**Product**
A six-rotor security drone with a stabilised 30× zoom camera.

**Who needs it and why**
We supply equipment to police, fire and rescue services. Their crews need a live view of an incident within minutes, and must sometimes carry a loudspeaker, thermal imager or drop device to it. The drone travels in a van with other gear.

**Goals**
- Carry 10 kg of payload besides the camera.
- Hover for half an hour without that payload.
- Turn the camera at least 130° each way and tilt it from level to straight down.
- Keep whatever the drone stands on out of the camera's level view in flight.
- Send live pictures over 10 km.

**Size and mass**
- At most 2.1 m across with the rotors turning.
- Packed: within 800 × 800 mm and 750 mm high, standing on its own, with no loose parts.
- At most 18 kg ready to fly without payload, so that two people can lift it.

**Use and environment**
- Made ready, packed and given fresh batteries without tools.
- Works outdoors in light rain.
- Lands at up to 2 g with full payload, level or with one corner first.
- Camera at least 150 mm above the ground when landed, whichever way it points.
- No drive may start while the crew is handling the drone.

**Must fit**
- Existing payloads clamp to two parallel 12 mm round rails, 155 mm between centres.
- Camera units bolt to four M3 points, 80 mm across the aircraft by 106 mm along it.

**Volume and cost**
- 150 a year.
- A premium product: reliability comes before price, but tooling must pay for itself at this volume.
- Processes and suppliers are open.

The designer's answer:

## What 10 kg and a 2 g landing ask for

I allow 13.8 kg ready to fly. With an aluminium structure the parts come to an estimated 15.7 kg, so I load every case with 25.7 kg, or 252 N.

- **Hover:** 252 / 6 = 42 N per rotor. Full thrust is 82 N each, 492 N in all, nearly twice the weight.
- **Arm:** 82 N × 0.438 m = 36 N m at the fold.
- **Level landing at 2 g:** 252 N per leg.
- **One corner first:** the aircraft tips as it touches, so I take half of the 504 N, again 252 N, on one end of a skid. At 226 mm from the strut it gives 57 N m.

## Choices that set the layout

| Question | Option | Outcome |
|---|---|---|
| Rotor size | 26 inch | With 90 mm between tips the span is 2 × 750 + 660 = 2,160 mm: too wide |
| | 18 inch | Two thirds of the disc area, so about 22% more ideal hover power |
| | **22 inch** | 1,864 mm span, over 90 mm between tips |
| Packing | Arms that unplug | Six loose parts, and power contacts handled in the rain |
| | Arms that fold sideways | To pack within 800 mm, a 472 mm arm must turn in by about 120°, straight across the next hinge, 222 mm away |
| | **Arms that fold down** | Under 700 mm across |
| Legs | Fixed | They must reach below the camera, so they cross its view |
| | **Swing up 75°** | Skids end well above the camera |
| Leg drive | Gear motor on the pivot | Its teeth take 23 N m at every hard landing |
| | **Screw and wedge** | The bracket takes the landing |
| Structure | Carbon laminate | Lighter, but clamps and cross-holes need bonded inserts |
| | **Aluminium** | Takes threads and clamping directly; about 2 kg heavier |

## A fold that thrust closes

Each arm swings on a 5 mm pin, 18 mm below the tube's axis. Thrust presses the arm's socket against the end of a half-round tongue on the fixed root. The contact sits about 28 mm above the pin, so it carries 36 / 0.028 = 1.3 kN. Over some 120 mm² that is 11 MPa. The pin sees about 33 MPa in double shear.

Tongue and socket together form a cone. A collar on an M32 × 1.5 thread wedges over it and stops the arm dropping. Eight turns free it, and an O-ring keeps it from creeping. Folded, the socket rests on two horns and the same collar locks over them.

The 25 × 1 mm arm tube carries 82 N × 370 mm at the socket's mouth: 30 N m, or 70 MPa. In the hub, two 2 mm plates 42 mm apart grip each root with eight M3 screws.

## Legs that lock without a brake

A 16 mm gear motor turns an M5 screw, which moves a cross-nut 35 mm through slots in the bracket and the leg's lever. With the leg down, the lever's slot lies only 10° off the screw. Even without friction the screw takes 6.7 N per N m. A level 2 g landing gives 252 N × 0.092 m = 23 N m, or 155 N, against a 1 kN thrust bearing.

Lifting needs at most 0.37 kg × 9.81 × 0.423 m = 1.5 N m. The drive is rated at 2.5 N m with greased slots and takes about 7 s.

Corner landings size the tubes. The 16 × 1 mm skid sees 252 N × 212 mm / 166 mm³ = 321 MPa, so it must be 7075, which yields near 450 MPa as drawn tube; 6061 yields near 276 MPa. The 22 × 1 mm strut sees about 185 MPa. The pivot bushes stand almost 20 mm apart and, with the nut's push added, see about 43 MPa; steel-backed PTFE bushes stand some 250 MPa at rest.

## Rotors and power

Each propeller sits directly on a 170 rpm/V motor rated at 1.15 N m, 2 N m peak. Hover at full mass needs an estimated 1.03 N m, still to be tested. Two 28 Ah packs in series give 44.4 V × 28 Ah = 1,243 Wh. This takes semi-solid cells, which are denser and dearer: common ones give 22 Ah at the same 2.5 kg, and only 24 min of hover with a fifth in reserve. Full thrust draws about 192 A for seconds; packs and battery sockets must each allow 200 A.

That is 32 A for each arm, which has its own 40 A fuse on the power board. With the packs' fuses alone, a short in one arm could burn its lead or stop all six rotors.

The packs slide into guides from the front and latch into the deck. Their sockets float on grommets, and the packs stop on the stands, so the contacts carry no weight.

## Holding the picture still

Pan, roll and tilt share one direct-drive joint: a 0.07 N m motor, two 12 × 18 mm bearings and a hollow shaft. The whole gimbal weighs an estimated 0.89 kg, so 1 mm of imbalance costs at most 0.009 N m. Twelve soft dampers separate it from the airframe.

Leads run through the shafts. Stop pins keep them from winding up, so there are no slip rings, and the camera cannot pan endlessly.

## How each family is made at 150 a year

| Pieces | Material | Process | What it asks of the shape |
|---|---|---|---|
| Hub plates, joint caps | 7075 | Laser | Flat, all features through |
| Gimbal plate, discs, cross bars, camera side and back plates | 6061 | Laser | As above |
| Socket stands, bay back | 5052 | Laser and bend | One bend, 2 mm inside radius |
| Arm roots and sockets, joint bells | 7075 | Turn, then mill | Round about one axis |
| Tees, joint housings | 6061 | Turn, then mill | As above |
| Collars, posts, propeller caps | 6061 | Turn | Round |
| Pins; joint shafts; trunnion nuts | 420; 303 stainless; brass | Turn; pins hardened and ground | Round |
| Leg brackets and levers | 7075 | Mill | Corners to suit the cutter |
| Motor mounts, rail clamps and hangers, gimbal arms, front plate | 6061 | Mill | As above |
| Arm tubes, rails; struts, skids | 6061; 7075 | Saw drawn tube | Cross-holes only |
| Camera case | 6063 | Extrude | One constant section |
| Canopy | ASA | Thermoform | Leaning walls |
| Pod covers (900), hub panels (750) | PA6-GF30; ASA | Injection mould | Draft, even walls |
| Battery noses, bay and board covers, mast, front hub panel | PA12 | Nylon powder printing | No draft; too few for moulds |
| Battery guides | Acetal | Mill | Groove open at both ends |
| Skid caps, lead seals; bungs | EPDM | Mould; die cut | Simple parting; flat |
| Boards | FR4 | Assembled circuit boards | Flat |

Motors, propellers, speed controllers, packs, radios, flight computer, zoom block, bearings and bushes are bought.

## Leads that survive folding

Each arm's power and signal leads share one sleeve inside the tube. A rubber bung grips it there, and a loop in the hub gives the 25 mm that folding takes. The four radio aerials hang below the hub. The compass stands on a 100 mm mast, away from the power leads.

## Building and servicing

1. Screw roots, posts and power board to the lower plate.
2. Add leg drives, rails and nose bay.
3. Pin on the arms and plug in their leads while the hub is open.
4. Fit side panels and the equipped upper plate.
5. Add legs, gimbal, aerials, canopy and batteries.
6. Check motor directions, then fit the propellers.

Four screws release the canopy. A speed controller comes out from under its pod.

## Verdict on the brief

| Target | Verdict |
|---|---|
| 10 kg payload | Met on thrust, 492 N against 252 N; motor heating to be tested, above all with the load hung behind the camera |
| Half-hour hover | To be tested: 28 Ah × 0.8 / 44.7 A = 0.501 h, so 30 min with a fifth in reserve and next to nothing to spare. The 44.7 A is an estimated 43 A, raised for the 0.4 kg allowed for the fuses and the contactor below |
| Pan 130° each way, level to straight down | Met with the airframe level: 150° and 90°. Leaning back takes its angle off the 90°, so the tilt joint's stop pins must move to allow more travel downward |
| Supports out of level view | To be tested: raised skids stay over 120 mm above the camera's axis, but only some 14° up when it looks sideways, so a wide zoom setting may show them, and an equal lean to that side puts one in mid-picture at any zoom. The flight computer must therefore turn the nose towards the view, a function still to be set up: the skids' front ends lie 519 mm out and 149 mm ahead of the camera, over 70° off the nose. Until the nose has come round, a skid can still show |
| 10 km picture | To be tested |
| 2.1 m across | Met: 1.86 m |
| Packed size, no loose parts | Met: under 700 mm across, 662 mm high, standing on its skids |
| 18 kg | Met: 16.1 kg estimated with the contactor and fuses, which add under 2% to the loads above |
| No tools | Met: hand collars, folding blades, latched packs. Whether it flies within minutes is to be timed, as each arm's collar takes eight turns off and eight on |
| Light rain | To be tested |
| 2 g landing | To be tested; tubes, bushes and screw hold by calculation, the hub plate round the brackets is unproven |
| Camera 150 mm up | Met: over 190 mm at any angle |
| No start during handling | Missed: drive signals are shut and both 12 V rails are off until the pilot, standing clear, switches them on, but the speed controllers are live as soon as the packs are in. The contactor below must cure this, and is then to be tested together with the pilot's switch |
| Rails and camera points | Met: 12 mm at 155 mm; M3 at 80 × 106 mm |
| 150 a year, tooling cost | Not costed: before release, the moulds, the canopy's form and the camera case's die must be priced against milling or printing 150 sets a year |

I accept these weak spots:

- Aluminium costs flight time.
- The telemetry aerial's tip hangs about 20 mm below the camera's axis and can enter the picture.
- Folded pods clear the ground by only 10 mm.

Three I don't accept. A dry leg slot cuts the lifting moment to an estimated 1.2 N m, under the 1.5 N m that lifting can need, so a leg may stall on its way up. Greasing is regular service, but the slots also need a lining that slides dry, or the drive a stronger gear motor.

Only a narrow gap seals the gimbal joints: their encoder boards need varnish, and the rain test must include them.

Last, pulling a battery is the only hard isolator. A contactor must keep the motors dead in the crew's hands, and must not open in flight. Still to be worked out are its place, a feed ahead of it that keeps the receiver and flight computer awake, the slow charging of the speed controllers before it closes, and a drive that no single fault can drop in flight.

The arming button sits inside the ring of rotors, so a long press only readies the aircraft. Drive signals and 12 V rails come on when the pilot, standing clear, switches them on, and go off the same way before anyone walks up. The contactor must follow the same switch.

A blown arm fuse stops one rotor, not all six; a controlled landing with one rotor dead is to be tested.

The model below doesn't yet have the contactor, the moved stop pins, the cure for dry leg slots or the encoder boards' varnish; release waits for these, for the nose-turning function, for the tooling prices, for a timed hover that confirms the 44.7 A, since 28 Ah only just covers it, and for the tests named above.

design.py (build123d, millimetres) builds the pieces and their assembly, and ends with product, the parts list, where each made piece names the folder of its shop programs. Its other words: bodies: what moves as one, the first standing still; joins: how the copies of a body hold; joints: a tree, each at 0 in the pose drawn; stops: copies that meet at the end of a range; loops: pins that close a linkage; couples: gears, screws, belts and cables; cables: drawn only; order: each copy with the way it comes from, and how far; show: about six seconds of the product at work; limbs: a latch, tab or flap that bends as part of its piece; carries: the load of its use; yearly: how many are made in a year; spec: the ratings, loads, sizes and flows of such a product; drives: what moves each axis; tools: tool points with their payload; balances: it walks, flies, swims or balances. Part 1 of 4:

FILE: design.py
"""CEEWA X8: six-rotor security drone with folding arms, retracting legs and a 30x zoom camera on a three-axis gimbal."""

import math
from collections import defaultdict
from functools import cache

from build123d import *


# Screws: ISO metric coarse
PITCH = {2: 0.4, 2.5: 0.45, 3: 0.5, 4: 0.7, 5: 0.8}
CLEAR = {2: 2.4, 2.5: 2.9, 3: 3.4, 4: 4.5}
CAP_HEAD = {2: (3.8, 2, 1.5), 2.5: (4.5, 2.5, 2), 3: (5.5, 3, 2.5), 4: (7, 4, 3)}  # ISO 4762: across, high, key
BUTTON_HEAD = {2.5: (4.7, 1.4, 1.5), 3: (5.7, 1.65, 2), 4: (7.6, 2.2, 2.5)}  # ISO 7380
FITTED_HOLE, HEAD_WAY, STEEL_WASHER_T = 3.1, 7, 0.5  # M3: hole of a bolt that clocks, way for a head, washer
LEAD_IN = 0.4
GLUE_GAP = 0.1

# Stance
SPLAY, LEG_L, LEG_X, LEG_SWING = 12.5, 423, 115, 75
FOOT_D, FOOT_L, FOOT_DEPTH = 36, 32, 26
BRACKET_H = 40
HUB_Z = FOOT_D / 2 + LEG_L * math.cos(math.radians(SPLAY)) + BRACKET_H  # underside of the lower plate

ARMS = 6
ARM_ANGLES = [360 / ARMS * k for k in range(ARMS)]
HUB_R, HUB_CORNER, PLATE_T, HUB_GAP = 190, 20, 2, 42
DECK_Z = HUB_GAP + 2 * PLATE_T
POST_D, POST_THREAD, POST_RINGS = 7, 9, (100, 178)
PANEL_INSET, PANEL_WALL, PANEL_PLAY, PANEL_DRAFT = 6, 2, 0.2, 0.5
PANEL_PORT, PANEL_PORT_AT, DRAIN_D, DRAIN_R = (14, 12), (15, 11), 3, 168
DECK_WINDOWS, DECK_WINDOW_W = [(-112, -62), (62, 104)], 62
GROMMET_HOLE, GROMMET_BORE, GROMMET_D = 12, 8, 15
LOWER_GROMMETS = [(76, 28), (-76, -28), (0, -82)]
DECK_GROMMETS = [(22, -48), (14, 130), (-14, 130), (20, -102), (0, 143)]
AERIAL_SPOTS, SMA_D, SMA_PITCH, SMA_HOLE = [(-161, -70), (161, -70)], 6.35, 25.4 / 36, 6.5  # SMA bulkhead, 1/4-36
CONTROL_AERIAL_SPOTS = [(-48, 160), (48, 160)]
BUTTON_SPOT, BUTTON_M, BUTTON_HOLE, BUTTON_TRAVEL = (28, 172), 12, 12.2, 1.5

# Pivot of a fold
PIN_D, PIN_PLAY, PIN_HEAD, PIN_HEAD_T = 5, 0.04, 8, 1.5
CLIP_GROOVE, CLIP_D, CLIP_T = 4, 9, 0.7  # DIN 6799
BUSH_D, BUSH_L, BUSH_FLANGE, BUSH_T = 7, 5, 11, 1
LUG_W, FORK_GAP, FORK_W, EAR_R = 12, 14.1, 27, 6

# Pivot of a leg, wide for a landing on the skid's end
LEG_PIN_D, LEG_PIN_HEAD, LEG_CLIP_GROOVE, LEG_CLIP_D = 8, 12, 6, 12
LEG_BUSH_D, LEG_BUSH_L, LEG_BUSH_FLANGE = 10, 9.5, 15
LEG_LUG_W, LEG_FORK_GAP, LEG_FORK_W = 27, 29.1, 42

# Arm fold: x runs along the tube from the pin
HINGE_R, DIHEDRAL, PIN_DROP, FOLD = 222, 4, 18, 90
ROOT_BACK, ROOT_FRONT, ROOT_W, ROOT_BORE, ROOT_BLANK, FORK_FROM = -66, -36, 36, 28, 70, -12
ROOT_SCREWS, ROOT_THREAD = [(x, y) for x in (-60, -44) for y in (-14, 14)], 7.5
KEEL_FILLET = 6.5
HORN_L, HORN_HEEL, HORN_FILLET = 15, -14, 8.5
HORN_SHOULDER, HORN_TIP_D, HORN_SEAT_TO, HORN_SEAT_CORNER = 11.7, 34.1, 19, 3.1
STUB_D, CONE_D, CONE_FROM, CONE_TO, SPLIT_GAP = 35, 33.2, 12, 22, 0.2
SHELL_FROM, SOCKET_BORE, SOCKET_SEAT, SOCKET_END, SOCKET_D = 6.5, 21, 26, 68, 29.5
LOCK_M, LOCK_PITCH, LOCK_TO, LOCK_TURNS = 32, 1.5, 52, 8
RING_GROOVE, RING_FROM, RING_TO, RING_CORD, RING_LAND = 30, 23.2, 25.9, 2, 33  # O-ring 30 x 2
RELIEF_D, RELIEF_FROM, LOCK_FROM = 29.8, 27.2, 29.6  # run-out of the thread
COLLAR_D, COLLAR_THREAD_FROM, COLLAR_END = 40, 28.5, 42
SOCKET_FLATS, FLAT_L = 28, 8
SOCKET_BOLT_X = COLLAR_END + LOCK_TURNS * LOCK_PITCH + CAP_HEAD[3][0] / 2  # the undone collar stops on this bolt's head
TUBE_D, TUBE_WALL = 25, 1
ARM_LEAD_D, BUNG_L, BUNG_SQUEEZE, LOOP_X, LOOP_R, SADDLE_R = 7.5, 8, 0.3, 122, 26, 88

# Motor pod: x runs from the motor's axis
MOTOR_X, POD_R, POD_BOTTOM, POD_WALL, POD_DECK = 438, 33, -8, 2.2, 3
SLEEVE_D, SLEEVE_FROM, SLEEVE_TO = 31, -86, -46
PINCH_W, PINCH_DEPTH, PINCH_AT, PINCH_FILLET, SLIT = 14, 25, 20.8, 6.5, 1.5
POD_LUG_TO, POD_PINCH = -68, (-81.5, -72.5)
KEY_D, POD_KEY_X = 3, -62  # the spring pin that clocks a tube in its sleeve
MOTOR_PCD, MOTOR_SPIGOT = 32, 18  # four M4
WIRE_SLOT_X, WIRE_SLOT, WIRE_WAY, WIRE_WAY_L, POD_FILLET = -39, (16, 7), 20, 4, 4.2
PHASE_D, PHASE_PITCH, SEAL_LIP, SEAL_SQUEEZE = 2.6, 3.8, 1, 0.8
ESC_SEAT, ESC_PLATE, ESC_SCREW_Y = 10, ((-20, 24), (-15, 15)), 21.5
COVER_SCREW_Y, COVER_THREAD, BOSS_R, LAMP_X, LAMP_HOLE = 28, 6, 3.5, 24, 5.1
COVER_H, COVER_WALL, COVER_DRAFT, COVER_VENTS = 7, 1.8, 8, (-16, -8, 0, 8, 16)
TUBE_L = MOTOR_X + SLEEVE_TO - SOCKET_SEAT
MOTOR_D, MOTOR_H, MOTOR_SHAFT, MOTOR_BEARING_Z, WINDINGS_Z = 68, 41, 6, (0, 25), 12
PROP_HUB_D, PROP_HUB_T, PROP_SCREW_R, PROP_THREAD, PROP_CAP_T, PROP_CAP_BORE = 28, 10, 9, 8.5, 3, 6.1
BLADE_PIVOT, BLADE_BOLT, BLADE_EYE, BLADE_CHEEK, BLADE_FOLD = 24, 4, 18, 2, 90
BLADE = [(28, 13, 4.6, 0), (38, 15, 4.8, 2), (56, 33, 5.4, 16), (80, 47, 5, 21), (115, 50, 4.2, 16), (160, 44, 3.4, 11.5), (210, 35, 2.6, 9),
         (252, 24, 1.9, 7.5), (272, 15, 1.4, 7), (279.5, 7, 1, 7)]  # 22 x 8 inch: radius, chord, thickness, angle

# Leg drive: x runs outward from the pivot
SCREW_Z, SCREW_M, NUT_D, NUT_L, SLOT_PLAY = 18, 5, 10, 41, 0.1
NUT_DOWN, WEDGE = 23, 10  # with the leg down the lever's slot lies this angle off the screw: flat enough to lock on the nut, steep enough for the nut to slide as the leg rises
SLOT_OFFSET = SCREW_Z * math.cos(math.radians(WEDGE)) - NUT_DOWN * math.sin(math.radians(WEDGE))
NUT_UP = (SCREW_Z * math.cos(math.radians(WEDGE + LEG_SWING)) - SLOT_OFFSET) / math.sin(math.radians(WEDGE + LEG_SWING))
NUT_STROKE, NUT_MID = NUT_DOWN - NUT_UP, (NUT_DOWN + NUT_UP) / 2
BRACKET_BACK, BRACKET_FRONT, BRACKET_WALL, BRACKET_HEEL, BRACKET_EAR, BRACKET_THREAD = -35, 37, -27, 9, 10, 7.5
TIE_SCREWS, FRONT_SCREWS = ([(x, y) for y in (-17.8, 17.8)] for x in (-26, 31))  # the inner pair ties the bracket to both plates
BRACKET_SCREWS = TIE_SCREWS + FRONT_SCREWS
GEAR_D, GEAR_L, GEAR_SPIGOT, GEAR_SCREW_Y, GEAR_FLANGE, GEAR_FLANGE_W = 16, 54, 10, 10.8, 2.5, 27
LEG_BOARD, LEG_BOARD_Z, LEG_BOARD_HOLES, SMALL_BOARD_T, WASHER_T = (60, 17), 20, [(-26.5, -4.5), (26.5, -4.5)], 1, 0.3
LEG_COVER, LEG_COVER_WALL = (64, 21, 8), 1.3
MAGNET_D, MAGNET_T = 4, 2

# Leg: z runs up the strut from the pivot
LEVER_R, LEVER_FILLET, PRONG_GAP, PRONG_ROOT, SLOT_OVERRUN, SLIT_SAW, SLIT_TO = 9, 5, 6, 9, 0.3, 50, -44
PRONG_ANGLE = 90 - SPLAY - LEG_SWING / 2
LEG_SLEEVE_D, LEG_SLEEVE_TOP, LEG_SLEEVE_END, STRUT_TOP, LEG_LUG_TO, LEG_PINCH_Z = 28, -20, -68, -24, -50, -60
LEG_KEY_Z = -36
STRUT_D, SKID_D, SKID_L = 22, 16, 476
LEG_SLEEVE_BORE = STRUT_D + 0.1  # the drawn, anodised tube slides on past the end of the slit
TEE_D, TEE_BELOW, TEE_ABOVE, TEE_SEAT, TEE_BOLT, TEE_FLATS, TEE_ROUND = 28, 10.5, 47, 11, 29, 25, 8
STRUT_L = LEG_L + STRUT_TOP - TEE_SEAT

# Payload rails: 12 mm tubes at 155 centres
RAIL_D, RAIL_X, RAIL_DROP, RAIL_FROM, RAIL_L = 12, 77.5, 39, -165, 285
HANGER_Y, CLAMP_H, CLAMP_T, CLAMP_W, CLAMP_SCREW_X = 95, 10, 8, 25, 9
CLAMP_JAW, CLAMP_DEPTH, CLAMP_PINCH, CLAMP_SLIT, CLAMP_THREAD = 12, 16, 12.3, 2, 7

# Gimbal mount: four M3 at 80 x 106
GIMBAL_Y, MOUNT_X, MOUNT_Y, BAR_W, BAR_T, STANDOFF_L = -95, 40, 53, 14, 3, 25
DISC_D, DAMPER_R, DAMPER_D, DAMPER_H, DAMPER_NECK, STANDOFF_WAY = 42, 13.5, 14, 12, 7, 11
GIMBAL_CORE, GIMBAL_SPOKE, CONTROL_BOX, CONTROL_SCREW_X = (64, 58), 18, (45, 50, 19), 27

# Gimbal joint: z runs from the housing's back to the bell's face
JOINT_D, JOINT_L, HOUSING_L, BELL_FROM, JOINT_FLAT = 42, 30, 13, 13.6, 19
RECESS_D, RECESS_L, WELL_D, BEARING_STOP_D = 33, 4.5, 21, 16
BEARING_BORE, BEARING_D, BEARING_W, BEARING_Z, BEARING_LANDS = 12, 18, 4, (11, 22), (13.8, 16.2)  # 6701 on an h5 journal
REAR_SEAT, FRONT_SEAT, WAVE_D, WAVE_BORE, WAVE_T, WAVE_H = 17.99, 18.03, 17.6, 15, 0.2, 0.9  # the front ring slides on a wave washer
STEM_D, STEM_END, STATOR_SEAT_D, STATOR_Z, STATOR_D, STACK = 21, 26, 25, 16.5, 34, 7
RING_D, RING_BORE, RING_Z, RING_L, BELL_FLOOR, BELL_STEP_D = 39, 35, 15, 10, 27, 37
SHAFT_BORE, LINER_BORE, SHAFT_SEAT, SHAFT_HEAD, SHAFT_HEAD_T, SHAFT_PRESS = 9, 8.2, 13, 15, 1, 0.04  # the leads pass with their plugs on
SHAFT_END, SHAFT_NUT_Z, SHAFT_NUT_T, SHAFT_THREAD_TO, SHAFT_PITCH, SHIM_D, SHIM_T = 5, 8, 2, 10.8, 0.75, 14, 1
CAP_SCREW_R, CAP_T, ENCODER_D, ENCODER_SCREW_Y, HOUSING_THREAD, LEAD_SLOT_X, LEAD_SLOT = 18.7, 2.5, 32, 13, 5, -14.5, (7, 3.4)
ENCODER_PLUG, STATOR_PLUG, ENCODER_MAGNET_D, LEAD_BUSH_D, LINER_PROUD = (8, 7), (-9.3, 0), 20, 12, 0.3
ENCODER_CHIP_R, ENCODER_CHIP_ANGLE = 9.6, -45  # the angle sensor lies over the magnet's rim
STOP_TRACK_D, STOP_TRACK_Z, STOP_PIN, STOP_PIN_Z, STOP_PIN_R, STOP_LUG, STOP_LUG_Z = 37, 9.5, (2, 6), 11, 20.8, 42, 10
STOP_PINS = {"pan": (0,), "roll": (210, 330), "tilt": (-60, 60)}  # round the housing; each joint has pins in its own holes
BELL_SCREWS = [(x, y) for x in (-11, 11) for y in (-6, 6)]

# Gimbal arms and camera
PAN, ROLL = -16, 39
LINK_W, LINK_T, LINK_HEEL, GROOVE_W, GROOVE_DEPTH, STRIP_T, PILOT_DEPTH = 18, 7, 16, 7, 4.5, 2, 1.3
PAN_LINK, ROLL_LINK = (85, 85, 34), (53, 53, 22)  # reach, drop, outer radius
TAB_L, TAB_SCREWS = 16, [(x, y) for x in (4, 12) for y in (-6, 6)]
CASE, CASE_L, CASE_WALL, CASE_BOSS, CASE_CORNER, CASE_SCREW, SIDE_SCREW = 64, 94, 2, 6.5, 2, 28.5, 28
CASE_GROOVES, CASE_GROOVE, SIDE_PLATE_L = (-19, -15, -11, 11, 15, 19), (2, 0.7), 66
CASE_THREAD, CASE_HEAD_WAY, CASE_PORT = 6, 4.5, 14
FRONT_T, HOOD_D, HOOD_L, WINDOW_D, GLASS_D, GLASS_T, GLASS_SEAT = 3, 54, 6, 46, 50, 2, 4
ZOOM_BLOCK, ZOOM_SCREWS = (50, 90, 58), [(-15, -25), (15, -25), (0, 25)]
SENSOR, SENSOR_Z = (14, 18, 3), -34  # the camera's inertial sensor

# Canopy, from the deck up: height, then the right half of the outline from nose to tail
CANOPY_WALL = 2
BODY_ROWS = [(0, [(30, -185), (131, -122), (131, 124), (62, 154)]), (91, [(27, -174), (123, -116), (123, 118), (58, 144)])]
SPINE_ROWS = [(0, [(34, -188.5), (58, -105), (58, 70), (44, 159)]), (93, [(31, -177), (58, -105), (58, 70), (40, 147)])]
CAP_ROWS = [SPINE_ROWS[1], (145, [(26, -156), (42, -100), (42, 62), (29, 108)])]
BLISTER_ROWS = [(0, [(112, 44), (204, 25)]), (20, [(112, 41), (201, 23)]), (50, [(112, 34), (164, 19)])]
CANOPY_TAB, TRIM_FILLET, BAY_MOUTH, MOUTH_CORNER = 14, 4.5, (81, 88), 4
VENT_D, VENT_PITCH, VENT_Z, VENT_FROM, VENT_DEPTH, NOTCH_D, NOTCH_H = 5, 9, 45, 160, 15, 8, 2.5

# Batteries
PACK_X, PACK_W, PACK_FROM, PACK_TO, PACK_Z, PACK_TOP, PACK_FLANGE, PACK_FLANGE_T = 78, 72, -120, 110, 2.6, 86.5, 3, 3.4
PACK_SCREWS, PACK_OUT, MOUTH_Y = [(-22, 66), (24, 22)], 320, -108
GUIDE_Y, GUIDE_W, GUIDE_H, GUIDE_L, GUIDE_PLAY, GUIDE_SCREW, GUIDE_PITCH, GUIDE_FLARE = 10, 9, 10, 196, 0.3, 3, 85, (8, 1.5)
NOSE_ROWS = [(PACK_Z, -186, -131), (PACK_TOP, -176, -125)]  # height, front at the inner and at the outer side
NOSE_WALL, GRIP_POCKET, GRIP_LIP, NOSE_KEY = 1.8, (42, 92, -122, 44), 10, ((108, 123), (-135, -131.5), (8, 20))
LATCH_X, LATCH_W, LATCH_T, LATCH_ROOT, LATCH_GAP, LATCH_LIFT = 53, 16, 3, -124, 1, 5
HOOK_Y, HOOK_TIP, HOOK_RAMP, HOOK_PLAY, HOOK_SLOT, TRIGGER_Z, TRIGGER_L = -156, 1.5, 30, 0.4, 7, 20, 12
STAND_W, STAND_H, STAND_FOOT, STAND_SCREWS = 48, 34, 17, [(-8, 12), (8, 12)]
PLUG_Z, PLUG, PLUG_WINDOW, PLUG_SCREW_X = 21, (24, 12), (26, 14), 18
CONTACT_D, CONTACT_X, CONTACT_FROM, CONTACT_TO, PLUG_FRONT, PLUG_BACK = 7, 6, -24, 21, -10, 24
FLOAT_HOLE, FLOAT_BORE, FLOAT_D, FLOAT_LIP, PLUG_FLANGE = 6, 4, 9, 1.5, 3  # the socket floats on two grommets
FLOAT_L = PLUG_FLANGE + 2 * FLOAT_LIP
BEND_R = 2

# Nose bay and avionics
BAY_W, BAY_DEPTH, BAY_FROM, BAY_TO, BAY_CORNER, BAY_WALL = 77, 42, -73, 53, 6, 1.8
BAY_TAB_W, BAY_TAB_L, BAY_PORT_TOP, BAY_TAB_SCREW_X = 58, 22, 30, 16
BAY_SCREWS, VIDEO_SCREWS = [(x, z) for x in (-32, 32) for z in (-66, 36)], [(-18, -56), (18, -20)]
POWER_D, POWER_T, POWER_LIFT, POWER_SCREW_R, OUTLET_R = 140, 1.6, 8, 63, 55.5
XT60, INLET = (15.5, 17, 8.3, 7.2, 2.7), (22, 28, 12, 11.5, 5.3)  # wide, long, high, pitch and hole of the pins
PLUG_L = 9
ARM_LEAD_Z = PLATE_T + POWER_LIFT + POWER_T + XT60[2] / 2
INLET_R, SIGNAL_PLUG, LEG_PLUG, BUTTON_PLUG = 48, (62, -13), (56, 16), (19, 60)
FUSE, FUSE_R = (20, 10, 9), 38  # one on the way to each arm's outlet
HARNESS_PLUG, RESERVE_PLUG, VIDEO_PLUG, GIMBAL_PLUG = (9, -53), (2, -50), (-4, -62), (-15, -58)
COMPUTER, FOAM_T = (46, 70, 18), 3
MAST_Y, MAST_L, MAST_D, MAST_FLANGES, MAST_FLANGE_T, MAST_WALL, MAST_BOSS, MAST_PORT = -66, 100, (22, 16), (35, 48), 2.5, 1.6, (7, 12), (10, 16)
MAST_SCREW_R, PUCK_SCREW_R, MAST_SCREW_ANGLES = 13, 20, (20, 160, 270)  # uneven, so that the compass goes on one way only
RADIO, RADIO_Y, RECEIVER, RECEIVER_Y = (38, 38, 14), -135, (42, 28, 12), 80


def polar(radius, angle):
    return radius * math.cos(math.radians(angle)), radius * math.sin(math.radians(angle))


def turn(point, angle):
    return tuple(Vector(*point).rotate(Axis.Z, angle))[:2]


LOBE_ANGLES = [a + 180 / ARMS for a in ARM_ANGLES]
POST_SPOTS = [polar(r, a) for r in POST_RINGS for a in LOBE_ANGLES]
CANOPY_SPOTS = [p for p in POST_SPOTS[ARMS:] if abs(p[0]) > 1]
ROOT_SPOTS = [turn((HINGE_R + x, y), a) for a in ARM_ANGLES for x, y in ROOT_SCREWS]
BRACKET_SPOTS = [turn((LEG_X + x, y), a) for a in (0, 180) for x, y in BRACKET_SCREWS]
TIE_SPOTS = [turn((LEG_X + x, y), a) for a in (0, 180) for x, y in TIE_SCREWS]
HANGER_SPOTS = [(s * RAIL_X + x, y) for s in (1, -1) for y in (-HANGER_Y, HANGER_Y) for x in (-CLAMP_SCREW_X, CLAMP_SCREW_X)]
POWER_SPOTS = [polar(POWER_SCREW_R, a) for a in LOBE_ANGLES if a % 90]
BAY_TAB_SPOTS = [(s * BAY_TAB_SCREW_X, -POST_RINGS[1]) for s in (1, -1)]
GUIDE_X = PACK_W / 2 + GUIDE_PLAY + GUIDE_W
GUIDE_SPOTS = [(s * PACK_X + t * (GUIDE_X - GUIDE_SCREW), GUIDE_Y + k * GUIDE_PITCH) for s in (1, -1) for t in (1, -1) for k in (-1, 0, 1)]
STAND_SPOTS = [(s * PACK_X + x, PACK_TO + y) for s in (1, -1) for x, y in STAND_SCREWS]
MAST_SCREWS, PUCK_SCREWS = [polar(MAST_SCREW_R, a) for a in MAST_SCREW_ANGLES], [polar(PUCK_SCREW_R, -a) for a in MAST_SCREW_ANGLES]
MAST_SPOTS = [(x, MAST_Y + y) for x, y in MAST_SCREWS]
MOTOR_SCREWS = [polar(MOTOR_PCD / 2, 45 + 90 * k) for k in range(4)]
CAP_SCREWS = [polar(CAP_SCREW_R, 45 + 90 * k) for k in range(4)]
MOUNT_SPOTS = [(x, y) for x in (-MOUNT_X, MOUNT_X) for y in (-MOUNT_Y, MOUNT_Y)]
DAMPER_SPOTS = [polar(DAMPER_R, 90 + 120 * k) for k in range(3)]
CASE_SCREWS = [(x, y) for x in (-CASE_SCREW, CASE_SCREW) for y in (-CASE_SCREW, CASE_SCREW)]
SIDE_SCREWS = [(x, y) for x in (-SIDE_SCREW, SIDE_SCREW) for y in (-CASE_SCREW, CASE_SCREW)]
LEVEL = Pos(0, 0, -PIN_DROP) * Rot(0, DIHEDRAL, 0)  # the hub's level frame at the pin, as the raised arm sees it
DOWN, UP = (Align.CENTER, Align.CENTER, Align.MAX), (Align.CENTER, Align.CENTER, Align.MIN)


# Features that many pieces share

def outline(points, plane=Plane.XY, radius=0):
    with BuildSketch(plane) as sketch:
        Polygon(*points, align=None)
        if radius:
            fillet(sketch.vertices(), radius)
    return sketch.sketch


def turned(profile, plane=Plane.XY, mode=Mode.ADD):
    """Revolves (diameter, place along the axis) points about the plane's normal."""
    half = outline([(d / 2, z) for d, z in profile], Plane(plane.origin, x_dir=plane.x_dir, z_dir=-plane.y_dir))
    return revolve(half, Axis(plane.origin, plane.z_dir), mode=mode)


def block(x, y, z, mode=Mode.ADD):
    with Locations((min(x), min(y), min(z))):
        Box(abs(x[1] - x[0]), abs(y[1] - y[0]), abs(z[1] - z[0]), align=Align.MIN, mode=mode)


def holes(plane, spots, d, depth):
    with Locations(plane), Locations(*spots):
        Cylinder(d / 2, depth, align=DOWN, mode=Mode.SUBTRACT)


def drilled_depth(m, depth):
    return depth + 3 * PITCH[m]


def tapped(plane, spots, m, depth):
    """Blind threads, with the core hole three pitches deeper and the drill's point."""
    core, floor = m - PITCH[m], -drilled_depth(m, depth)
    for x, y in spots:
        at = Plane(plane.from_local_coords((x, y, 0)), plane.x_dir, plane.z_dir)
        turned([(0, 0), (m, 0), (m, -depth), (core, -depth), (core, floor), (0, floor - 0.3 * core)], at, Mode.SUBTRACT)


def circles(spots, d):
    with Locations(*spots):
        Circle(d / 2, mode=Mode.SUBTRACT)


def kinks(sketch):
    """The corners of an outline, without the places where an arc runs on smoothly."""
    edges = sketch.faces()[0].outer_wire().edges()
    ends = [(e @ t, e % t) for e in edges for t in (0, 1)]
    ways = lambda v: [way for at, way in ends if (at - Vector(v)).length < 1e-4]
    return [v for v in sketch.vertices() if len(ways(v)) == 2 and abs(ways(v)[0].dot(ways(v)[1])) < 0.999]


def keeled_round(d, width, depth, radius, plane):
    """A round with a keel toward -y, blended in by the cutter's radius."""
    with BuildSketch(plane) as sketch:
        Circle(d / 2)
        Rectangle(width, depth, align=(Align.CENTER, Align.MAX))
        fillet([v for v in sketch.vertices() if -depth + 1 < v.Y < -1], radius)
    return sketch.sketch


def tube(d, length):
    Cylinder(d / 2, length, align=UP)
    Cylinder(d / 2 - TUBE_WALL, length, align=UP, mode=Mode.SUBTRACT)


# Hub

def hub_outline(inset=0.0):
    corners = [polar((HUB_R - inset) / math.cos(math.pi / 2 / ARMS), 90 / ARMS + 180 / ARMS * k) for k in range(2 * ARMS)]
    return outline(corners, radius=HUB_CORNER - inset)


def make_lower_plate():
    with BuildPart() as plate:
        with BuildSketch():
            add(hub_outline())
            circles([polar(DRAIN_R, a) for a in LOBE_ANGLES], DRAIN_D)
            circles(ROOT_SPOTS + POST_SPOTS + BRACKET_SPOTS + HANGER_SPOTS + POWER_SPOTS + BAY_TAB_SPOTS, CLEAR[3])
            circles(LOWER_GROMMETS, GROMMET_HOLE)
            circles(AERIAL_SPOTS + CONTROL_AERIAL_SPOTS, SMA_HOLE)
        extrude(amount=PLATE_T)
    return plate.part


def make_upper_plate():
    with BuildPart() as plate:
        with BuildSketch():
            add(hub_outline())
            for front, back in DECK_WINDOWS:
                with Locations((PACK_X, (front + back) / 2), (-PACK_X, (front + back) / 2)):
                    RectangleRounded(DECK_WINDOW_W, back - front, 10, mode=Mode.SUBTRACT)
            circles(ROOT_SPOTS + POST_SPOTS + TIE_SPOTS + GUIDE_SPOTS + STAND_SPOTS + MAST_SPOTS, CLEAR[3])
            circles(DECK_GROMMETS, GROMMET_HOLE)
            with Locations((LATCH_X, HOOK_Y - HOOK_PLAY), (-LATCH_X, HOOK_Y - HOOK_PLAY)):  # the batteries' latches drop in here
                RectangleRounded(LATCH_W + 2 * LATCH_GAP, HOOK_SLOT, LATCH_GAP / 2, align=(Align.CENTER, Align.MIN), mode=Mode.SUBTRACT)
            circles([BUTTON_SPOT], BUTTON_HOLE)
        extrude(amount=PLATE_T)
    return plate.part


def panel_plan(lean):
    side = ROOT_W / 2 + PANEL_PLAY + lean
    with BuildSketch() as plan:
        add(hub_outline(PANEL_INSET + lean))
        add(hub_outline(PANEL_INSET + PANEL_WALL - lean), mode=Mode.SUBTRACT)
        Polygon((2 * side, 0), turn((2 * HUB_R, side), -180 / ARMS), turn((2 * HUB_R, -side), 180 / ARMS), align=None, mode=Mode.INTERSECT)
    return plan.sketch


def hub_panel():
    """Closes the hub against rain from one arm root to the next; its sleeve slides over the post between them."""
    bore, high = POST_D + 2 * PANEL_PLAY, HUB_GAP - PANEL_PLAY
    lean, sleeve = high * math.tan(math.radians(PANEL_DRAFT)), bore + 2 * PANEL_WALL
    loft([panel_plan(0), Pos(0, 0, high) * panel_plan(lean)], ruled=True)
    turned([(bore, 0), (sleeve, 0), (sleeve - 2 * lean, high), (bore + 2 * lean, high)], Plane((POST_RINGS[1], 0, 0)))


def make_hub_panel():
    with BuildPart() as panel:
        hub_panel()
    return panel.part


def make_front_hub_panel():
    y, z = PANEL_PORT_AT
    with BuildPart() as panel:
        hub_panel()
        with BuildSketch(Plane.YZ):  # ports for the leads of the nose bay, which shelters them
            with Locations((y, z), (-y, z)):
                RectangleRounded(*PANEL_PORT, 3)
        extrude(amount=HUB_R, mode=Mode.SUBTRACT)
    return panel.part


def make_post():
    d, length = POST_D, HUB_GAP
    with BuildPart() as post:
        turned([(0, 0), (d - 2 * LEAD_IN, 0), (d, LEAD_IN), (d, length - LEAD_IN), (d - 2 * LEAD_IN, length), (0, length)])
        tapped(Plane.XY.offset(length), [(0, 0)], 3, POST_THREAD)
        tapped(Plane.YX, [(0, 0)], 3, POST_THREAD)
    return post.part


def make_mast():
    """Lifts the compass away from the power leads and fixes its heading; the lead runs down inside it"""
    (low, high), (foot, head), t, (boss_d, boss_l) = MAST_D, MAST_FLANGES, MAST_FLANGE_T, MAST_BOSS
    with BuildPart() as mast:
        turned([(low - 2 * MAST_WALL, 0), (foot, 0), (foot, t), (low, t), (high, MAST_L - 3 * t), (high + 4 * t, MAST_L - t), (head, MAST_L - t), (head, MAST_L),
                (high - 2 * MAST_WALL, MAST_L)])
        with Locations(*MAST_SCREWS):
            Cylinder(boss_d / 2, boss_l, align=UP)
        holes(Plane.XY.offset(boss_l), MAST_SCREWS, 2.3, boss_l)
        holes(Plane.XY.offset(MAST_L), PUCK_SCREWS, CLEAR[3], t)
        with BuildSketch(Plane.XZ):
            with Locations((0, boss_l + t)):
                SlotOverall(*MAST_PORT[::-1], rotation=90)
        extrude(amount=-low, mode=Mode.SUBTRACT)
    return mast.part


# Arm fold

ROOT_PROFILE = [(ROOT_BLANK, ROOT_BACK), (ROOT_BLANK, EAR_R), (STUB_D, EAR_R), (STUB_D, CONE_FROM), (CONE_D, CONE_TO)]
SOCKET_PROFILE = [(2 * (PIN_DROP + EAR_R + 1), -EAR_R), (2 * (PIN_DROP + EAR_R + 1), SHELL_FROM), (STUB_D, SHELL_FROM), (STUB_D, CONE_FROM), (CONE_D, CONE_TO),
                  (RING_LAND, CONE_TO), (RING_LAND, RING_FROM), (RING_GROOVE, RING_FROM), (RING_GROOVE, RING_TO), (RING_LAND, RING_TO), (RING_LAND, RELIEF_FROM),
                  (RELIEF_D, RELIEF_FROM), (RELIEF_D, LOCK_FROM), (LOCK_M, LOCK_FROM), (LOCK_M, LOCK_TO - 1.25),
                  (SOCKET_D, LOCK_TO), (SOCKET_D, SOCKET_END - LEAD_IN), (SOCKET_D - 2 * LEAD_IN, SOCKET_END)]
SOCKET_INSIDE = [(TUBE_D + GLUE_GAP + 2 * LEAD_IN, SOCKET_END), (TUBE_D + GLUE_GAP, SOCKET_END - LEAD_IN), (TUBE_D + GLUE_GAP, SOCKET_SEAT), (SOCKET_BORE, SOCKET_SEAT), (SOCKET_BORE, -EAR_R)]
COLLAR_INSIDE = [(STUB_D, CONE_FROM), (CONE_D, CONE_TO), (CONE_D, COLLAR_THREAD_FROM), (LOCK_M, COLLAR_THREAD_FROM), (LOCK_M, COLLAR_END)]
COLLAR_PROFILE = [(COLLAR_D - 1, CONE_FROM), (COLLAR_D, CONE_FROM + 0.5), (COLLAR_D, COLLAR_END - 4), (COLLAR_D - 4, COLLAR_END)]


def make_arm_root():
    """Fixed half of the fold: a block between the hub plates, a fork below and the upper half of the lock's cone.
    The folded socket stops on the two horns of the fork, and the collar, screwed home again, locks it over their tips."""
    level = Plane(LEVEL)
    horn = [turn(p, DIHEDRAL) for p in ((EAR_R, 0), (EAR_R, -HORN_L), (0, -HORN_L))]
    with BuildPart() as root:
        turned([(ROOT_BORE, ROOT_BACK), *ROOT_PROFILE, (ROOT_BORE, CONE_TO)], Plane.YZ)
        with BuildSketch(Plane.YZ.offset(ROOT_FRONT)):
            Circle(ROOT_BLANK)
            add(keeled_round(STUB_D, FORK_W, ROOT_BLANK, KEEL_FILLET, Plane.XY), mode=Mode.SUBTRACT)
        extrude(amount=EAR_R - ROOT_FRONT, mode=Mode.SUBTRACT)
        with BuildSketch(Plane(level.origin, level.x_dir, (0, -1, 0))) as side:  # level faces for the plates, and the horn
            Polygon((HORN_HEEL, -EAR_R), (2 * ROOT_BACK, -EAR_R), (2 * ROOT_BACK, HUB_GAP - EAR_R), (ROOT_FRONT + 2, HUB_GAP - EAR_R), (CONE_TO + 4, HUB_GAP),
                    (CONE_TO + 4, 0), *horn, align=None)
            fillet(side.vertices().sort_by_distance((HORN_HEEL, -EAR_R, 0))[0], HORN_FILLET)
        extrude(amount=ROOT_W / 2, both=True, mode=Mode.INTERSECT)
        block((EAR_R, CONE_TO), (-STUB_D, STUB_D), (-STUB_D, SPLIT_GAP), Mode.SUBTRACT)  # leaves the tongue
        with BuildSketch(Plane.XY.offset(-PIN_DROP - HORN_SHOULDER)):
            Rectangle(STUB_D, STUB_D)
            circles([(PIN_DROP, 0)], HORN_TIP_D)
        extrude(amount=-HORN_L, mode=Mode.SUBTRACT)
        with BuildSketch():
            with Locations((FORK_FROM, 0)):
                RectangleRounded(2 * STUB_D, FORK_GAP, 5.5, align=(Align.MIN, Align.CENTER))
        extrude(amount=-STUB_D, mode=Mode.SUBTRACT)
        holes(Plane.XZ.offset(FORK_W), [(0, -PIN_DROP)], PIN_D, 2 * FORK_W)
        tapped(level.offset(HUB_GAP - EAR_R), ROOT_SCREWS, 3, ROOT_THREAD)
        tapped(Plane(level.offset(-EAR_R).origin, level.x_dir, -level.z_dir), ROOT_SCREWS, 3, ROOT_THREAD)
    return root.part


def make_arm_socket():
    """Moving half of the fold: the lug, the lower half of the cone, the collar's thread and the seat of the tube."""
    with BuildPart() as socket:
        turned(SOCKET_PROFILE + SOCKET_INSIDE, Plane.YZ)
        with BuildSketch(Plane.XZ):
            with Locations((SHELL_FROM, 0)):
                Rectangle(STUB_D, 2 * STUB_D, align=(Align.MAX, Align.CENTER))
            with Locations((0, -PIN_DROP)):
                Circle(EAR_R, mode=Mode.SUBTRACT)
                Polygon((0, -EAR_R), (SHELL_FROM, -EAR_R), (SHELL_FROM, SHELL_FROM + EAR_R * math.sqrt(2)), polar(EAR_R, 135), align=None, mode=Mode.SUBTRACT)
        extrude(amount=STUB_D, both=True, mode=Mode.SUBTRACT)
        for side in (1, -1):
            block((-STUB_D, SHELL_FROM), (side * LUG_W / 2, side * STUB_D), (-STUB_D, STUB_D), Mode.SUBTRACT)
            block((SOCKET_BOLT_X - FLAT_L / 2, SOCKET_END), (side * SOCKET_FLATS / 2, side * STUB_D), (-STUB_D, STUB_D), Mode.SUBTRACT)
            with BuildSketch(Plane.XZ.offset(side * LUG_W / 2)):  # seat for the root's horn
                with Locations((HORN_SEAT_TO, EAR_R - PIN_DROP)):
                    RectangleRounded(STUB_D, STUB_D, HORN_SEAT_CORNER, align=Align.MAX)
            extrude(amount=side * STUB_D, mode=Mode.SUBTRACT)
        block((-STUB_D, CONE_TO), (-STUB_D, STUB_D), (-SPLIT_GAP, STUB_D), Mode.SUBTRACT)  # its end face is the stop under thrust
        holes(Plane.XZ.offset(STUB_D), [(0, -PIN_DROP)], BUSH_D, 2 * STUB_D)
        holes(Plane.XZ.offset(STUB_D), [(SOCKET_BOLT_X, 0)], FITTED_HOLE, 2 * STUB_D)
    return socket.part


def make_lock_collar():
    with BuildPart() as collar:  # a greased M32 x 1.5 and a 5 degree cone inside; its knurl is cut but not drawn
        turned(COLLAR_PROFILE + COLLAR_INSIDE[::-1], Plane.YZ)
    return collar.part


def pin_places(fork):
    """Below a pivot pin's head: the two flanks of the clip's groove, and the end."""
    return -fork - 0.1, -fork - 0.1 - CLIP_T - 0.05, -fork - 2.5


def pivot_pin(size, head, groove, fork):
    d, (near, far, end) = size - PIN_PLAY, pin_places(fork)
    turned([(0, PIN_HEAD_T), (head, PIN_HEAD_T), (head, 0), (d, 0), (d, near), (groove, near), (groove, far), (d, far), (d, end + LEAD_IN), (d - 2 * LEAD_IN, end), (0, end)])


def make_pivot_pin():
    with BuildPart() as pin:
        pivot_pin(PIN_D, PIN_HEAD, CLIP_GROOVE, FORK_W)
    return pin.part


TUBE_KEY_Z = MOTOR_X + POD_KEY_X - SOCKET_SEAT


def make_arm_tube():
    with BuildPart() as arm:  # both holes are drilled in one jig, so the pod stands square to the fold
        tube(TUBE_D, TUBE_L)
        holes(Plane.XZ.offset(TUBE_D), [(0, SOCKET_BOLT_X - SOCKET_SEAT)], FITTED_HOLE, 2 * TUBE_D)
        holes(Plane.XZ.offset(TUBE_D), [(0, TUBE_KEY_Z)], KEY_D, 2 * TUBE_D)
    return arm.part


BUNG_D, BUNG_BORE = TUBE_D - 2 * TUBE_WALL + BUNG_SQUEEZE, ARM_LEAD_D - BUNG_SQUEEZE


def make_lead_bung():
    """Grips the arm's sleeved lead in the mouth of the tube, against the socket's shoulder, so that folding pulls only on the loop in the hub"""
    with BuildPart() as bung:
        with BuildSketch():
            Circle(BUNG_D / 2)
            circles([(0, 0)], BUNG_BORE)
        extrude(amount=BUNG_L)
    return bung.part


# Motor pod

def pod_outline(inset=0.0, neck=SLEEVE_TO, corner=0.0):
    """The motor's circle with tangents to the sleeve."""
    reach = math.hypot(SLEEVE_TO, SLEEVE_D / 2)
    angle = math.degrees(math.atan2(SLEEVE_D / 2, SLEEVE_TO) - math.acos(POD_R / reach))
    x, y = polar(POD_R - inset, angle)
    half = y + (x - neck) / math.tan(math.radians(angle))
    with BuildSketch() as sketch:
        with BuildLine():
            Polyline((x, y), (neck, half), (neck, -half), (x, -y))
            ThreePointArc((x, -y), (POD_R - inset, 0), (x, y))
        make_face()
        if corner:
            fillet(sketch.vertices().group_by(Axis.X)[0], corner)
    return sketch.sketch


def pod_room(boss_y):
    """The pod's pocket, with a boss that reaches in to boss_y from each side"""
    with BuildSketch() as room:
        add(pod_outline(POD_WALL, SLEEVE_TO + POD_WALL))
        with Locations((0, boss_y + POD_R / 2), (0, -boss_y - POD_R / 2)):
            SlotCenterToCenter(POD_R, 2 * BOSS_R, rotation=90, mode=Mode.SUBTRACT)
        offset(amount=-POD_FILLET)
        offset(amount=POD_FILLET)
    return room.sketch


def make_motor_mount():
    """An upturned cup under the motor that houses the speed controller, with a slit sleeve for the tube."""
    top, roof = SLEEVE_D / 2, SLEEVE_D / 2 - POD_DECK
    with BuildPart() as mount:
        extrude(keeled_round(SLEEVE_D, PINCH_W, PINCH_DEPTH, PINCH_FILLET, Plane.YZ.offset(SLEEVE_FROM)), SLEEVE_TO - SLEEVE_FROM)
        extrude(outline([(POD_LUG_TO, -PINCH_DEPTH), (SLEEVE_TO, -PINCH_DEPTH), (SLEEVE_TO, -top)], Plane.XZ), top, both=True, mode=Mode.SUBTRACT)
        extrude(Pos(0, 0, POD_BOTTOM) * pod_outline(), top - POD_BOTTOM)
        extrude(Pos(0, 0, POD_BOTTOM) * pod_room(COVER_SCREW_Y), ESC_SEAT - POD_BOTTOM, mode=Mode.SUBTRACT)
        extrude(Pos(0, 0, ESC_SEAT) * pod_room(ESC_SCREW_Y), roof - ESC_SEAT, mode=Mode.SUBTRACT)
        turned([(0, SLEEVE_FROM), (TUBE_D + 2 * LEAD_IN, SLEEVE_FROM), (TUBE_D, SLEEVE_FROM + LEAD_IN), (TUBE_D, SLEEVE_TO), (WIRE_WAY, SLEEVE_TO),
                (WIRE_WAY, SLEEVE_TO + WIRE_WAY_L), (0, SLEEVE_TO + WIRE_WAY_L)], Plane.YZ, Mode.SUBTRACT)
        block((SLEEVE_FROM, SLEEVE_TO), (-SLIT / 2, SLIT / 2), (-PINCH_DEPTH, -TUBE_D / 2 + 1), Mode.SUBTRACT)
        pinch = [(x, -PINCH_AT) for x in POD_PINCH]
        holes(Plane.XZ.offset(PINCH_W / 2), pinch, CLEAR[3], PINCH_W / 2)
        holes(Plane.XZ, pinch, 3, PINCH_W / 2)
        deck = Plane.XY.offset(top)
        holes(deck, MOTOR_SCREWS, CLEAR[4], POD_DECK)
        holes(deck, [(0, 0)], MOTOR_SPIGOT, POD_DECK)
        holes(deck, [(0, ESC_SCREW_Y), (0, -ESC_SCREW_Y)], 2.5, top - ESC_SEAT)
        with BuildSketch(deck):
            with Locations((WIRE_SLOT_X, 0)):
                SlotOverall(*WIRE_SLOT, rotation=90)
        extrude(amount=-POD_DECK, mode=Mode.SUBTRACT)
        tapped(Plane.YX.offset(-POD_BOTTOM), [(COVER_SCREW_Y, 0), (-COVER_SCREW_Y, 0)], 2.5, COVER_THREAD)
        holes(Plane.XZ.offset(SLEEVE_D), [(POD_KEY_X, 0)], KEY_D, 2 * SLEEVE_D)
    return mount.part


PHASE_SPOTS = [(0, k * PHASE_PITCH) for k in (-1, 0, 1)]


def make_lead_seal():
    """Plugs the slot in the pod's deck round the motor's three leads"""
    bore = PHASE_D - SEAL_SQUEEZE / 2
    with BuildPart() as seal:
        for grow, height in ((SEAL_SQUEEZE, -POD_DECK), (2 * SEAL_LIP, SEAL_LIP)):
            with BuildSketch():
                SlotOverall(WIRE_SLOT[0] + grow, WIRE_SLOT[1] + grow, rotation=90)
            extrude(amount=height)
        for spot in PHASE_SPOTS:
            turned([(0, -POD_DECK), (bore, -POD_DECK), (bore, -SEAL_LIP), (bore + 0.8, SEAL_LIP), (0, SEAL_LIP)], Plane((*spot, 0)), Mode.SUBTRACT)
    return seal.part


def cover_body(wall):
    lean = (COVER_H - wall) * math.tan(math.radians(COVER_DRAFT))
    with BuildPart() as body:
        loft([Pos(0, 0, z) * pod_outline(wall + inset, SLEEVE_TO + 0.3 + wall + inset, 5 - wall - inset) for z, inset in ((0, 0), (wall - COVER_H, lean))], ruled=True)
        fillet(body.edges().group_by(Axis.Z)[0], 0.6 if wall else 1.2)
    return body.part


def cover_openings():
    """Screw wells, vents and the lamp's hole, drafted toward the outside."""
    with BuildPart() as openings:
        for side in (1, -1):
            turned([(0, 0), (CLEAR[2.5], 0), (CLEAR[2.5] + 0.1, -2), (5.1, -2), (5.3, -COVER_H), (0, -COVER_H)], Plane((0, side * COVER_SCREW_Y, 0)))
        with BuildSketch(Plane.XY.offset(-COVER_H)):
            with Locations(*[(x, 0) for x in COVER_VENTS]):
                SlotOverall(28, 3, rotation=90)
        extrude(amount=COVER_WALL, taper=3)
        turned([(0, -COVER_H), (LAMP_HOLE + 0.1, -COVER_H), (LAMP_HOLE, COVER_WALL - COVER_H), (0, COVER_WALL - COVER_H)], Plane((LAMP_X, 0, 0)))
    return openings.part


def make_pod_cover():
    with BuildPart() as cover:
        add(cover_body(0))
        add(cover_body(COVER_WALL), mode=Mode.SUBTRACT)
        with BuildSketch():
            with Locations((0, COVER_SCREW_Y + 5), (0, -COVER_SCREW_Y - 5)):
                SlotCenterToCenter(10, 7.8, rotation=90)
        extrude(amount=COVER_WALL / 2 - COVER_H, taper=-2)
        add(cover_body(0), mode=Mode.INTERSECT)
        add(cover_openings(), mode=Mode.SUBTRACT)
    return cover.part


PROP_SCREWS = [(0, PROP_SCREW_R), (0, -PROP_SCREW_R)]
PROP_CAP_PROFILE = [(PROP_HUB_D, 0), (PROP_HUB_D, PROP_CAP_T - 1), (PROP_HUB_D - 2, PROP_CAP_T)]


def make_propeller_cap():
    with BuildPart() as cap:
        turned([(PROP_CAP_BORE, 0), *PROP_CAP_PROFILE, (PROP_CAP_BORE, PROP_CAP_T)])
        holes(Plane.XY.offset(PROP_CAP_T), PROP_SCREWS, CLEAR[3], PROP_CAP_T)
    return cap.part


# Legs

LEG_BOARD_SCREWS = [(NUT_MID - x, LEG_BOARD_Z + z) for x, z in LEG_BOARD_HOLES]
SLOT_ENDS = [turn((math.sqrt(x ** 2 + SCREW_Z ** 2 - SLOT_OFFSET ** 2) + more, SLOT_OFFSET), WEDGE - SPLAY) for x, more in ((0, -SLOT_OVERRUN), (NUT_DOWN, SLOT_OVERRUN))]


def make_leg_bracket():
    """Fork of the leg's pivot, with the gear motor on its back. The nut runs in a slot in each cheek, which takes the lowered leg's load off the screw."""
    with BuildPart() as bracket:
        with BuildSketch(Plane.XZ) as side:
            Polygon((BRACKET_BACK, BRACKET_H), (BRACKET_BACK, BRACKET_HEEL), (0, -BRACKET_EAR - 1.5), (BRACKET_FRONT, BRACKET_HEEL), (BRACKET_FRONT, BRACKET_H), align=None)
            fillet(side.vertices().sort_by(Axis.Y)[0], BRACKET_EAR)
            with Locations((NUT_MID, SCREW_Z)):
                SlotCenterToCenter(NUT_STROKE + SLOT_PLAY, NUT_D + SLOT_PLAY, mode=Mode.SUBTRACT)
            Circle(LEG_PIN_D / 2, mode=Mode.SUBTRACT)
        extrude(amount=LEG_FORK_W / 2, both=True)
        with BuildSketch():
            with Locations((BRACKET_WALL, 0)):
                RectangleRounded(3 * BRACKET_FRONT, LEG_FORK_GAP, 5.5, align=(Align.MIN, Align.CENTER))
        extrude(amount=BRACKET_H, both=True, mode=Mode.SUBTRACT)
        back, wall = Plane((BRACKET_BACK, 0, SCREW_Z), (0, 1, 0), (-1, 0, 0)), BRACKET_WALL - BRACKET_BACK + 3
        holes(back, [(0, 0)], GEAR_SPIGOT, wall)
        holes(back, [(GEAR_SCREW_Y, 0), (-GEAR_SCREW_Y, 0)], 2.5, wall)
        tapped(Plane.XY.offset(BRACKET_H), BRACKET_SCREWS, 3, BRACKET_THREAD)
        holes(Plane.XZ, LEG_BOARD_SCREWS, 2, LEG_FORK_W)
    return bracket.part


def make_leg_lever():
    """The strut's slit sleeve, and above the pivot the forked head with the slot that the nut runs in.
    The slot passes beside the pivot: with the leg down it lies almost along the screw, and the nut is a wedge that can't be driven back."""
    along = Plane((0, 0, 0), Vector(1, 0, 0).rotate(Axis.Y, -PRONG_ANGLE), (0, -1, 0))
    mouth, half = Plane((0, 0, LEG_SLEEVE_END), (0, -1, 0), (0, 0, 1)), LEG_SLEEVE_D / 2
    with BuildPart() as lever:
        with BuildSketch(Plane.XZ) as side:
            Polygon((0, 0), *SLOT_ENDS[::-1], align=None)
            offset(amount=LEVER_R)
            Polygon((-half, LEG_SLEEVE_TOP), (half, LEG_SLEEVE_TOP), (LEVER_R - 1, 0), (1 - LEVER_R, 0), align=None)
            fillet([v for v in kinks(side.sketch_local) if v.Y > LEG_SLEEVE_TOP + 1], LEVER_FILLET)
            SlotCenterPoint((Vector(SLOT_ENDS[0]) + Vector(SLOT_ENDS[1])) / 2, SLOT_ENDS[1], NUT_D + SLOT_PLAY, mode=Mode.SUBTRACT)
            Circle(LEG_BUSH_D / 2, mode=Mode.SUBTRACT)
        extrude(amount=LEG_LUG_W / 2, both=True)
        with Locations(along), Locations((PRONG_ROOT, 0, 0)):  # the lead screw passes between the prongs
            Box(BRACKET_H, BRACKET_H, PRONG_GAP, align=(Align.MIN, Align.CENTER, Align.CENTER), mode=Mode.SUBTRACT)
        extrude(keeled_round(LEG_SLEEVE_D, PINCH_W, PINCH_DEPTH, PINCH_FILLET, mouth), LEG_SLEEVE_TOP - LEG_SLEEVE_END)
        extrude(outline([(-PINCH_DEPTH, LEG_LUG_TO), (-half, LEG_SLEEVE_TOP), (-PINCH_DEPTH, LEG_SLEEVE_TOP)], Plane.XZ), LEG_SLEEVE_D, both=True, mode=Mode.SUBTRACT)
        turned([(0, LEG_SLEEVE_END), (LEG_SLEEVE_BORE + 2 * LEAD_IN, LEG_SLEEVE_END), (LEG_SLEEVE_BORE, LEG_SLEEVE_END + LEAD_IN), (LEG_SLEEVE_BORE, STRUT_TOP), (0, STRUT_TOP)],
               mode=Mode.SUBTRACT)
        with BuildSketch(Plane.XZ):  # the slit runs out in the saw's arc
            with Locations((1 - STRUT_D / 2 - SLIT_SAW / 2, (LEG_SLEEVE_END + SLIT_TO) / 2)):
                SlotCenterToCenter(SLIT_TO - LEG_SLEEVE_END, SLIT_SAW, rotation=90)
        extrude(amount=SLIT / 2, both=True, mode=Mode.SUBTRACT)
        holes(Plane.XZ.offset(PINCH_W / 2), [(-PINCH_AT, LEG_PINCH_Z)], CLEAR[4], PINCH_W / 2)
        holes(Plane.XZ, [(-PINCH_AT, LEG_PINCH_Z)], 4, PINCH_W / 2)
        holes(Plane.XZ.offset(LEG_SLEEVE_D), [(0, LEG_KEY_Z)], KEY_D, 2 * LEG_SLEEVE_D)
    return lever.part

def make_leg_pin():
    with BuildPart() as pin:
        pivot_pin(LEG_PIN_D, LEG_PIN_HEAD, LEG_CLIP_GROOVE, LEG_FORK_W)
    return pin.part


def make_trunnion_nut():
    """It slides in the slots of bracket and lever without rolling; the slots and its thread take waterproof PTFE grease."""
    d, half = NUT_D, NUT_L / 2
    with BuildPart() as nut:
        turned([(0, -half), (d - 2 * LEAD_IN, -half), (d, LEAD_IN - half), (d, half - LEAD_IN), (d - 2 * LEAD_IN, half), (0, half)])
        holes(Plane.YZ.offset(d), [(0, 0)], SCREW_M, 2 * d)
        holes(Plane.XY.offset(half), [(0, 0)], MAGNET_D + GLUE_GAP, MAGNET_T)
    return nut.part


def make_leg_board():
    with BuildPart() as board:
        with BuildSketch():
            RectangleRounded(*LEG_BOARD, 1)
            circles(LEG_BOARD_HOLES, 2.2)
        extrude(amount=SMALL_BOARD_T)
    return board.part


def make_board_cover():
    long, wide, high = LEG_COVER
    with BuildPart() as cover:
        with BuildSketch():
            RectangleRounded(long, wide, 3)
        extrude(amount=high)
        fillet(cover.edges().group_by(Axis.Z)[-1], 1.5)
        with BuildSketch():
            RectangleRounded(long - 2 * LEG_COVER_WALL, wide - 2 * LEG_COVER_WALL, 1.7)
        extrude(amount=high - LEG_COVER_WALL, mode=Mode.SUBTRACT)
        with Locations(*[(x, y, WASHER_T + SMALL_BOARD_T) for x, y in LEG_BOARD_HOLES]):
            Cylinder(2.5, high - LEG_COVER_WALL - WASHER_T - SMALL_BOARD_T, align=UP)
        holes(Plane.XY.offset(high), LEG_BOARD_HOLES, CLEAR[2], high)
        block((long / 2 - 3, long), (-2, 7), (0, 6), Mode.SUBTRACT)  # way out for the leads
    return cover.part


STRUT_KEY_Z = LEG_L + LEG_KEY_Z - TEE_SEAT


def make_strut():
    with BuildPart() as strut:
        tube(STRUT_D, STRUT_L)
        holes(Plane.YZ.offset(STRUT_D), [(0, TEE_BOLT - TEE_SEAT)], CLEAR[3], 2 * STRUT_D)
        holes(Plane.XZ.offset(STRUT_D), [(0, STRUT_KEY_Z)], KEY_D, 2 * STRUT_D)
    return strut.part


TEE_PROFILE = [(TEE_D, -TEE_BELOW), (TEE_D, TEE_ABOVE - 1), (TEE_D - 2, TEE_ABOVE)]
TEE_INSIDE = [(STRUT_D + GLUE_GAP + 2 * LEAD_IN, TEE_ABOVE), (STRUT_D + GLUE_GAP, TEE_ABOVE - LEAD_IN), (STRUT_D + GLUE_GAP, TEE_SEAT)]


def make_tee():
    with BuildPart() as tee:
        turned([(0, -TEE_BELOW), *TEE_PROFILE, *TEE_INSIDE, (0, TEE_SEAT)])
        with BuildSketch(Plane.XZ):  # flats for the bolts, rounded below the skid to stay clear of the ground
            with Locations((0, -TEE_BELOW)):
                RectangleRounded(TEE_FLATS, 2 * TEE_ABOVE, TEE_ROUND, align=(Align.CENTER, Align.MIN))
        extrude(amount=TEE_D, both=True, mode=Mode.INTERSECT)
        holes(Plane.XZ.offset(TEE_D), [(0, 0)], SKID_D + GLUE_GAP, 2 * TEE_D)
        holes(Plane.YZ.offset(TEE_D), [(0, 0), (0, TEE_BOLT)], CLEAR[3], 2 * TEE_D)
    return tee.part


def make_skid():
    with BuildPart() as skid:
        tube(SKID_D, SKID_L)
        holes(Plane.YZ.offset(SKID_D), [(0, SKID_L / 2)], CLEAR[3], 2 * SKID_D)
    return skid.part


def make_skid_cap():
    with BuildPart() as cap:
        with Locations((0, 0, FOOT_L - FOOT_D / 2)):
            Sphere(FOOT_D / 2)
        split(bisect_by=Plane.XY)
        turned([(0, 0), (SKID_D + 1.5, 0), (SKID_D - 0.3, 1.5), (SKID_D - 0.3, FOOT_DEPTH), (0, FOOT_DEPTH)], mode=Mode.SUBTRACT)  # stretches over the skid
    return cap.part


# Payload rails and gimbal mount

def make_rail():
    with BuildPart() as rail:
        tube(RAIL_D, RAIL_L)
    return rail.part


def rail_clamp(height):
    """A slit ring round the rail, with a foot at that height above it."""
    half = [(CLAMP_JAW / 2, -CLAMP_DEPTH), (CLAMP_JAW / 2, -8), (CLAMP_W / 2, -2), (CLAMP_W / 2, height)]
    with BuildSketch() as face:
        Polygon(*half, *[(-x, y) for x, y in half[::-1]], align=None)
        fillet([v for v in face.vertices() if v.Y < 0], 2.2)
        Circle(RAIL_D / 2, mode=Mode.SUBTRACT)
        Rectangle(CLAMP_SLIT, CLAMP_DEPTH, align=(Align.CENTER, Align.MAX), mode=Mode.SUBTRACT)
        if height > CLAMP_W:
            circles([(0, height / 2)], CLAMP_W - 10)
    extrude(face.sketch, CLAMP_T / 2, both=True)
    tapped(Plane.XZ.offset(-height).reverse(), [(CLAMP_SCREW_X, 0), (-CLAMP_SCREW_X, 0)], 3, CLAMP_THREAD)
    holes(Plane.YZ.offset(CLAMP_JAW), [(-CLAMP_PINCH, 0)], CLEAR[3], CLAMP_JAW)
    holes(Plane.YZ, [(-CLAMP_PINCH, 0)], 3, CLAMP_JAW)


def make_rail_hanger():
    with BuildPart() as hanger:
        rail_clamp(RAIL_DROP)
    return hanger.part


def make_rail_clamp():
    with BuildPart() as clamp:
        rail_clamp(CLAMP_H)
    return clamp.part


BAR_SCREWS = [(s * RAIL_X + x, 0) for s in (1, -1) for x in (-CLAMP_SCREW_X, CLAMP_SCREW_X)]


def make_cross_bar():
    with BuildPart() as bar:
        with BuildSketch():
            SlotCenterToCenter(2 * (RAIL_X + CLAMP_SCREW_X), BAR_W)
            circles(BAR_SCREWS + [(MOUNT_X, 0), (-MOUNT_X, 0)], CLEAR[3])
        extrude(amount=BAR_T)
    return bar.part


def make_damper_disc():
    with BuildPart() as disc:
        with BuildSketch():
            Circle(DISC_D / 2)
            circles(DAMPER_SPOTS, DAMPER_NECK)
            circles([(0, 0)], CLEAR[3])
        extrude(amount=PLATE_T)
    return disc.part


CONTROL_SCREWS = [(CONTROL_SCREW_X, 0), (-CONTROL_SCREW_X, 0)]


def make_gimbal_plate():
    """Rests on the twelve dampers; the standoffs pass through it untouched."""
    with BuildPart() as plate:
        with BuildSketch():
            RectangleRounded(*GIMBAL_CORE, 4)
            for spot in MOUNT_SPOTS:
                SlotCenterPoint((spot[0] / 2, spot[1] / 2), spot, GIMBAL_SPOKE)
            with Locations(*MOUNT_SPOTS):
                Circle(DISC_D / 2)
            circles(MOUNT_SPOTS, STANDOFF_WAY)
            circles([(0, 0)], LEAD_BUSH_D + GLUE_GAP)
            circles([(x + u, y + v) for x, y in MOUNT_SPOTS for u, v in DAMPER_SPOTS], DAMPER_NECK)
            circles(CAP_SCREWS, CLEAR[2])
            circles(CONTROL_SCREWS, CLEAR[2.5])
        extrude(amount=PLATE_T)
    return plate.part


# Gimbal joint, the same for pan, roll and tilt

WAVE_Z, SKIRT_BORE = BEARING_Z[1] - WAVE_H, RING_D + 0.6
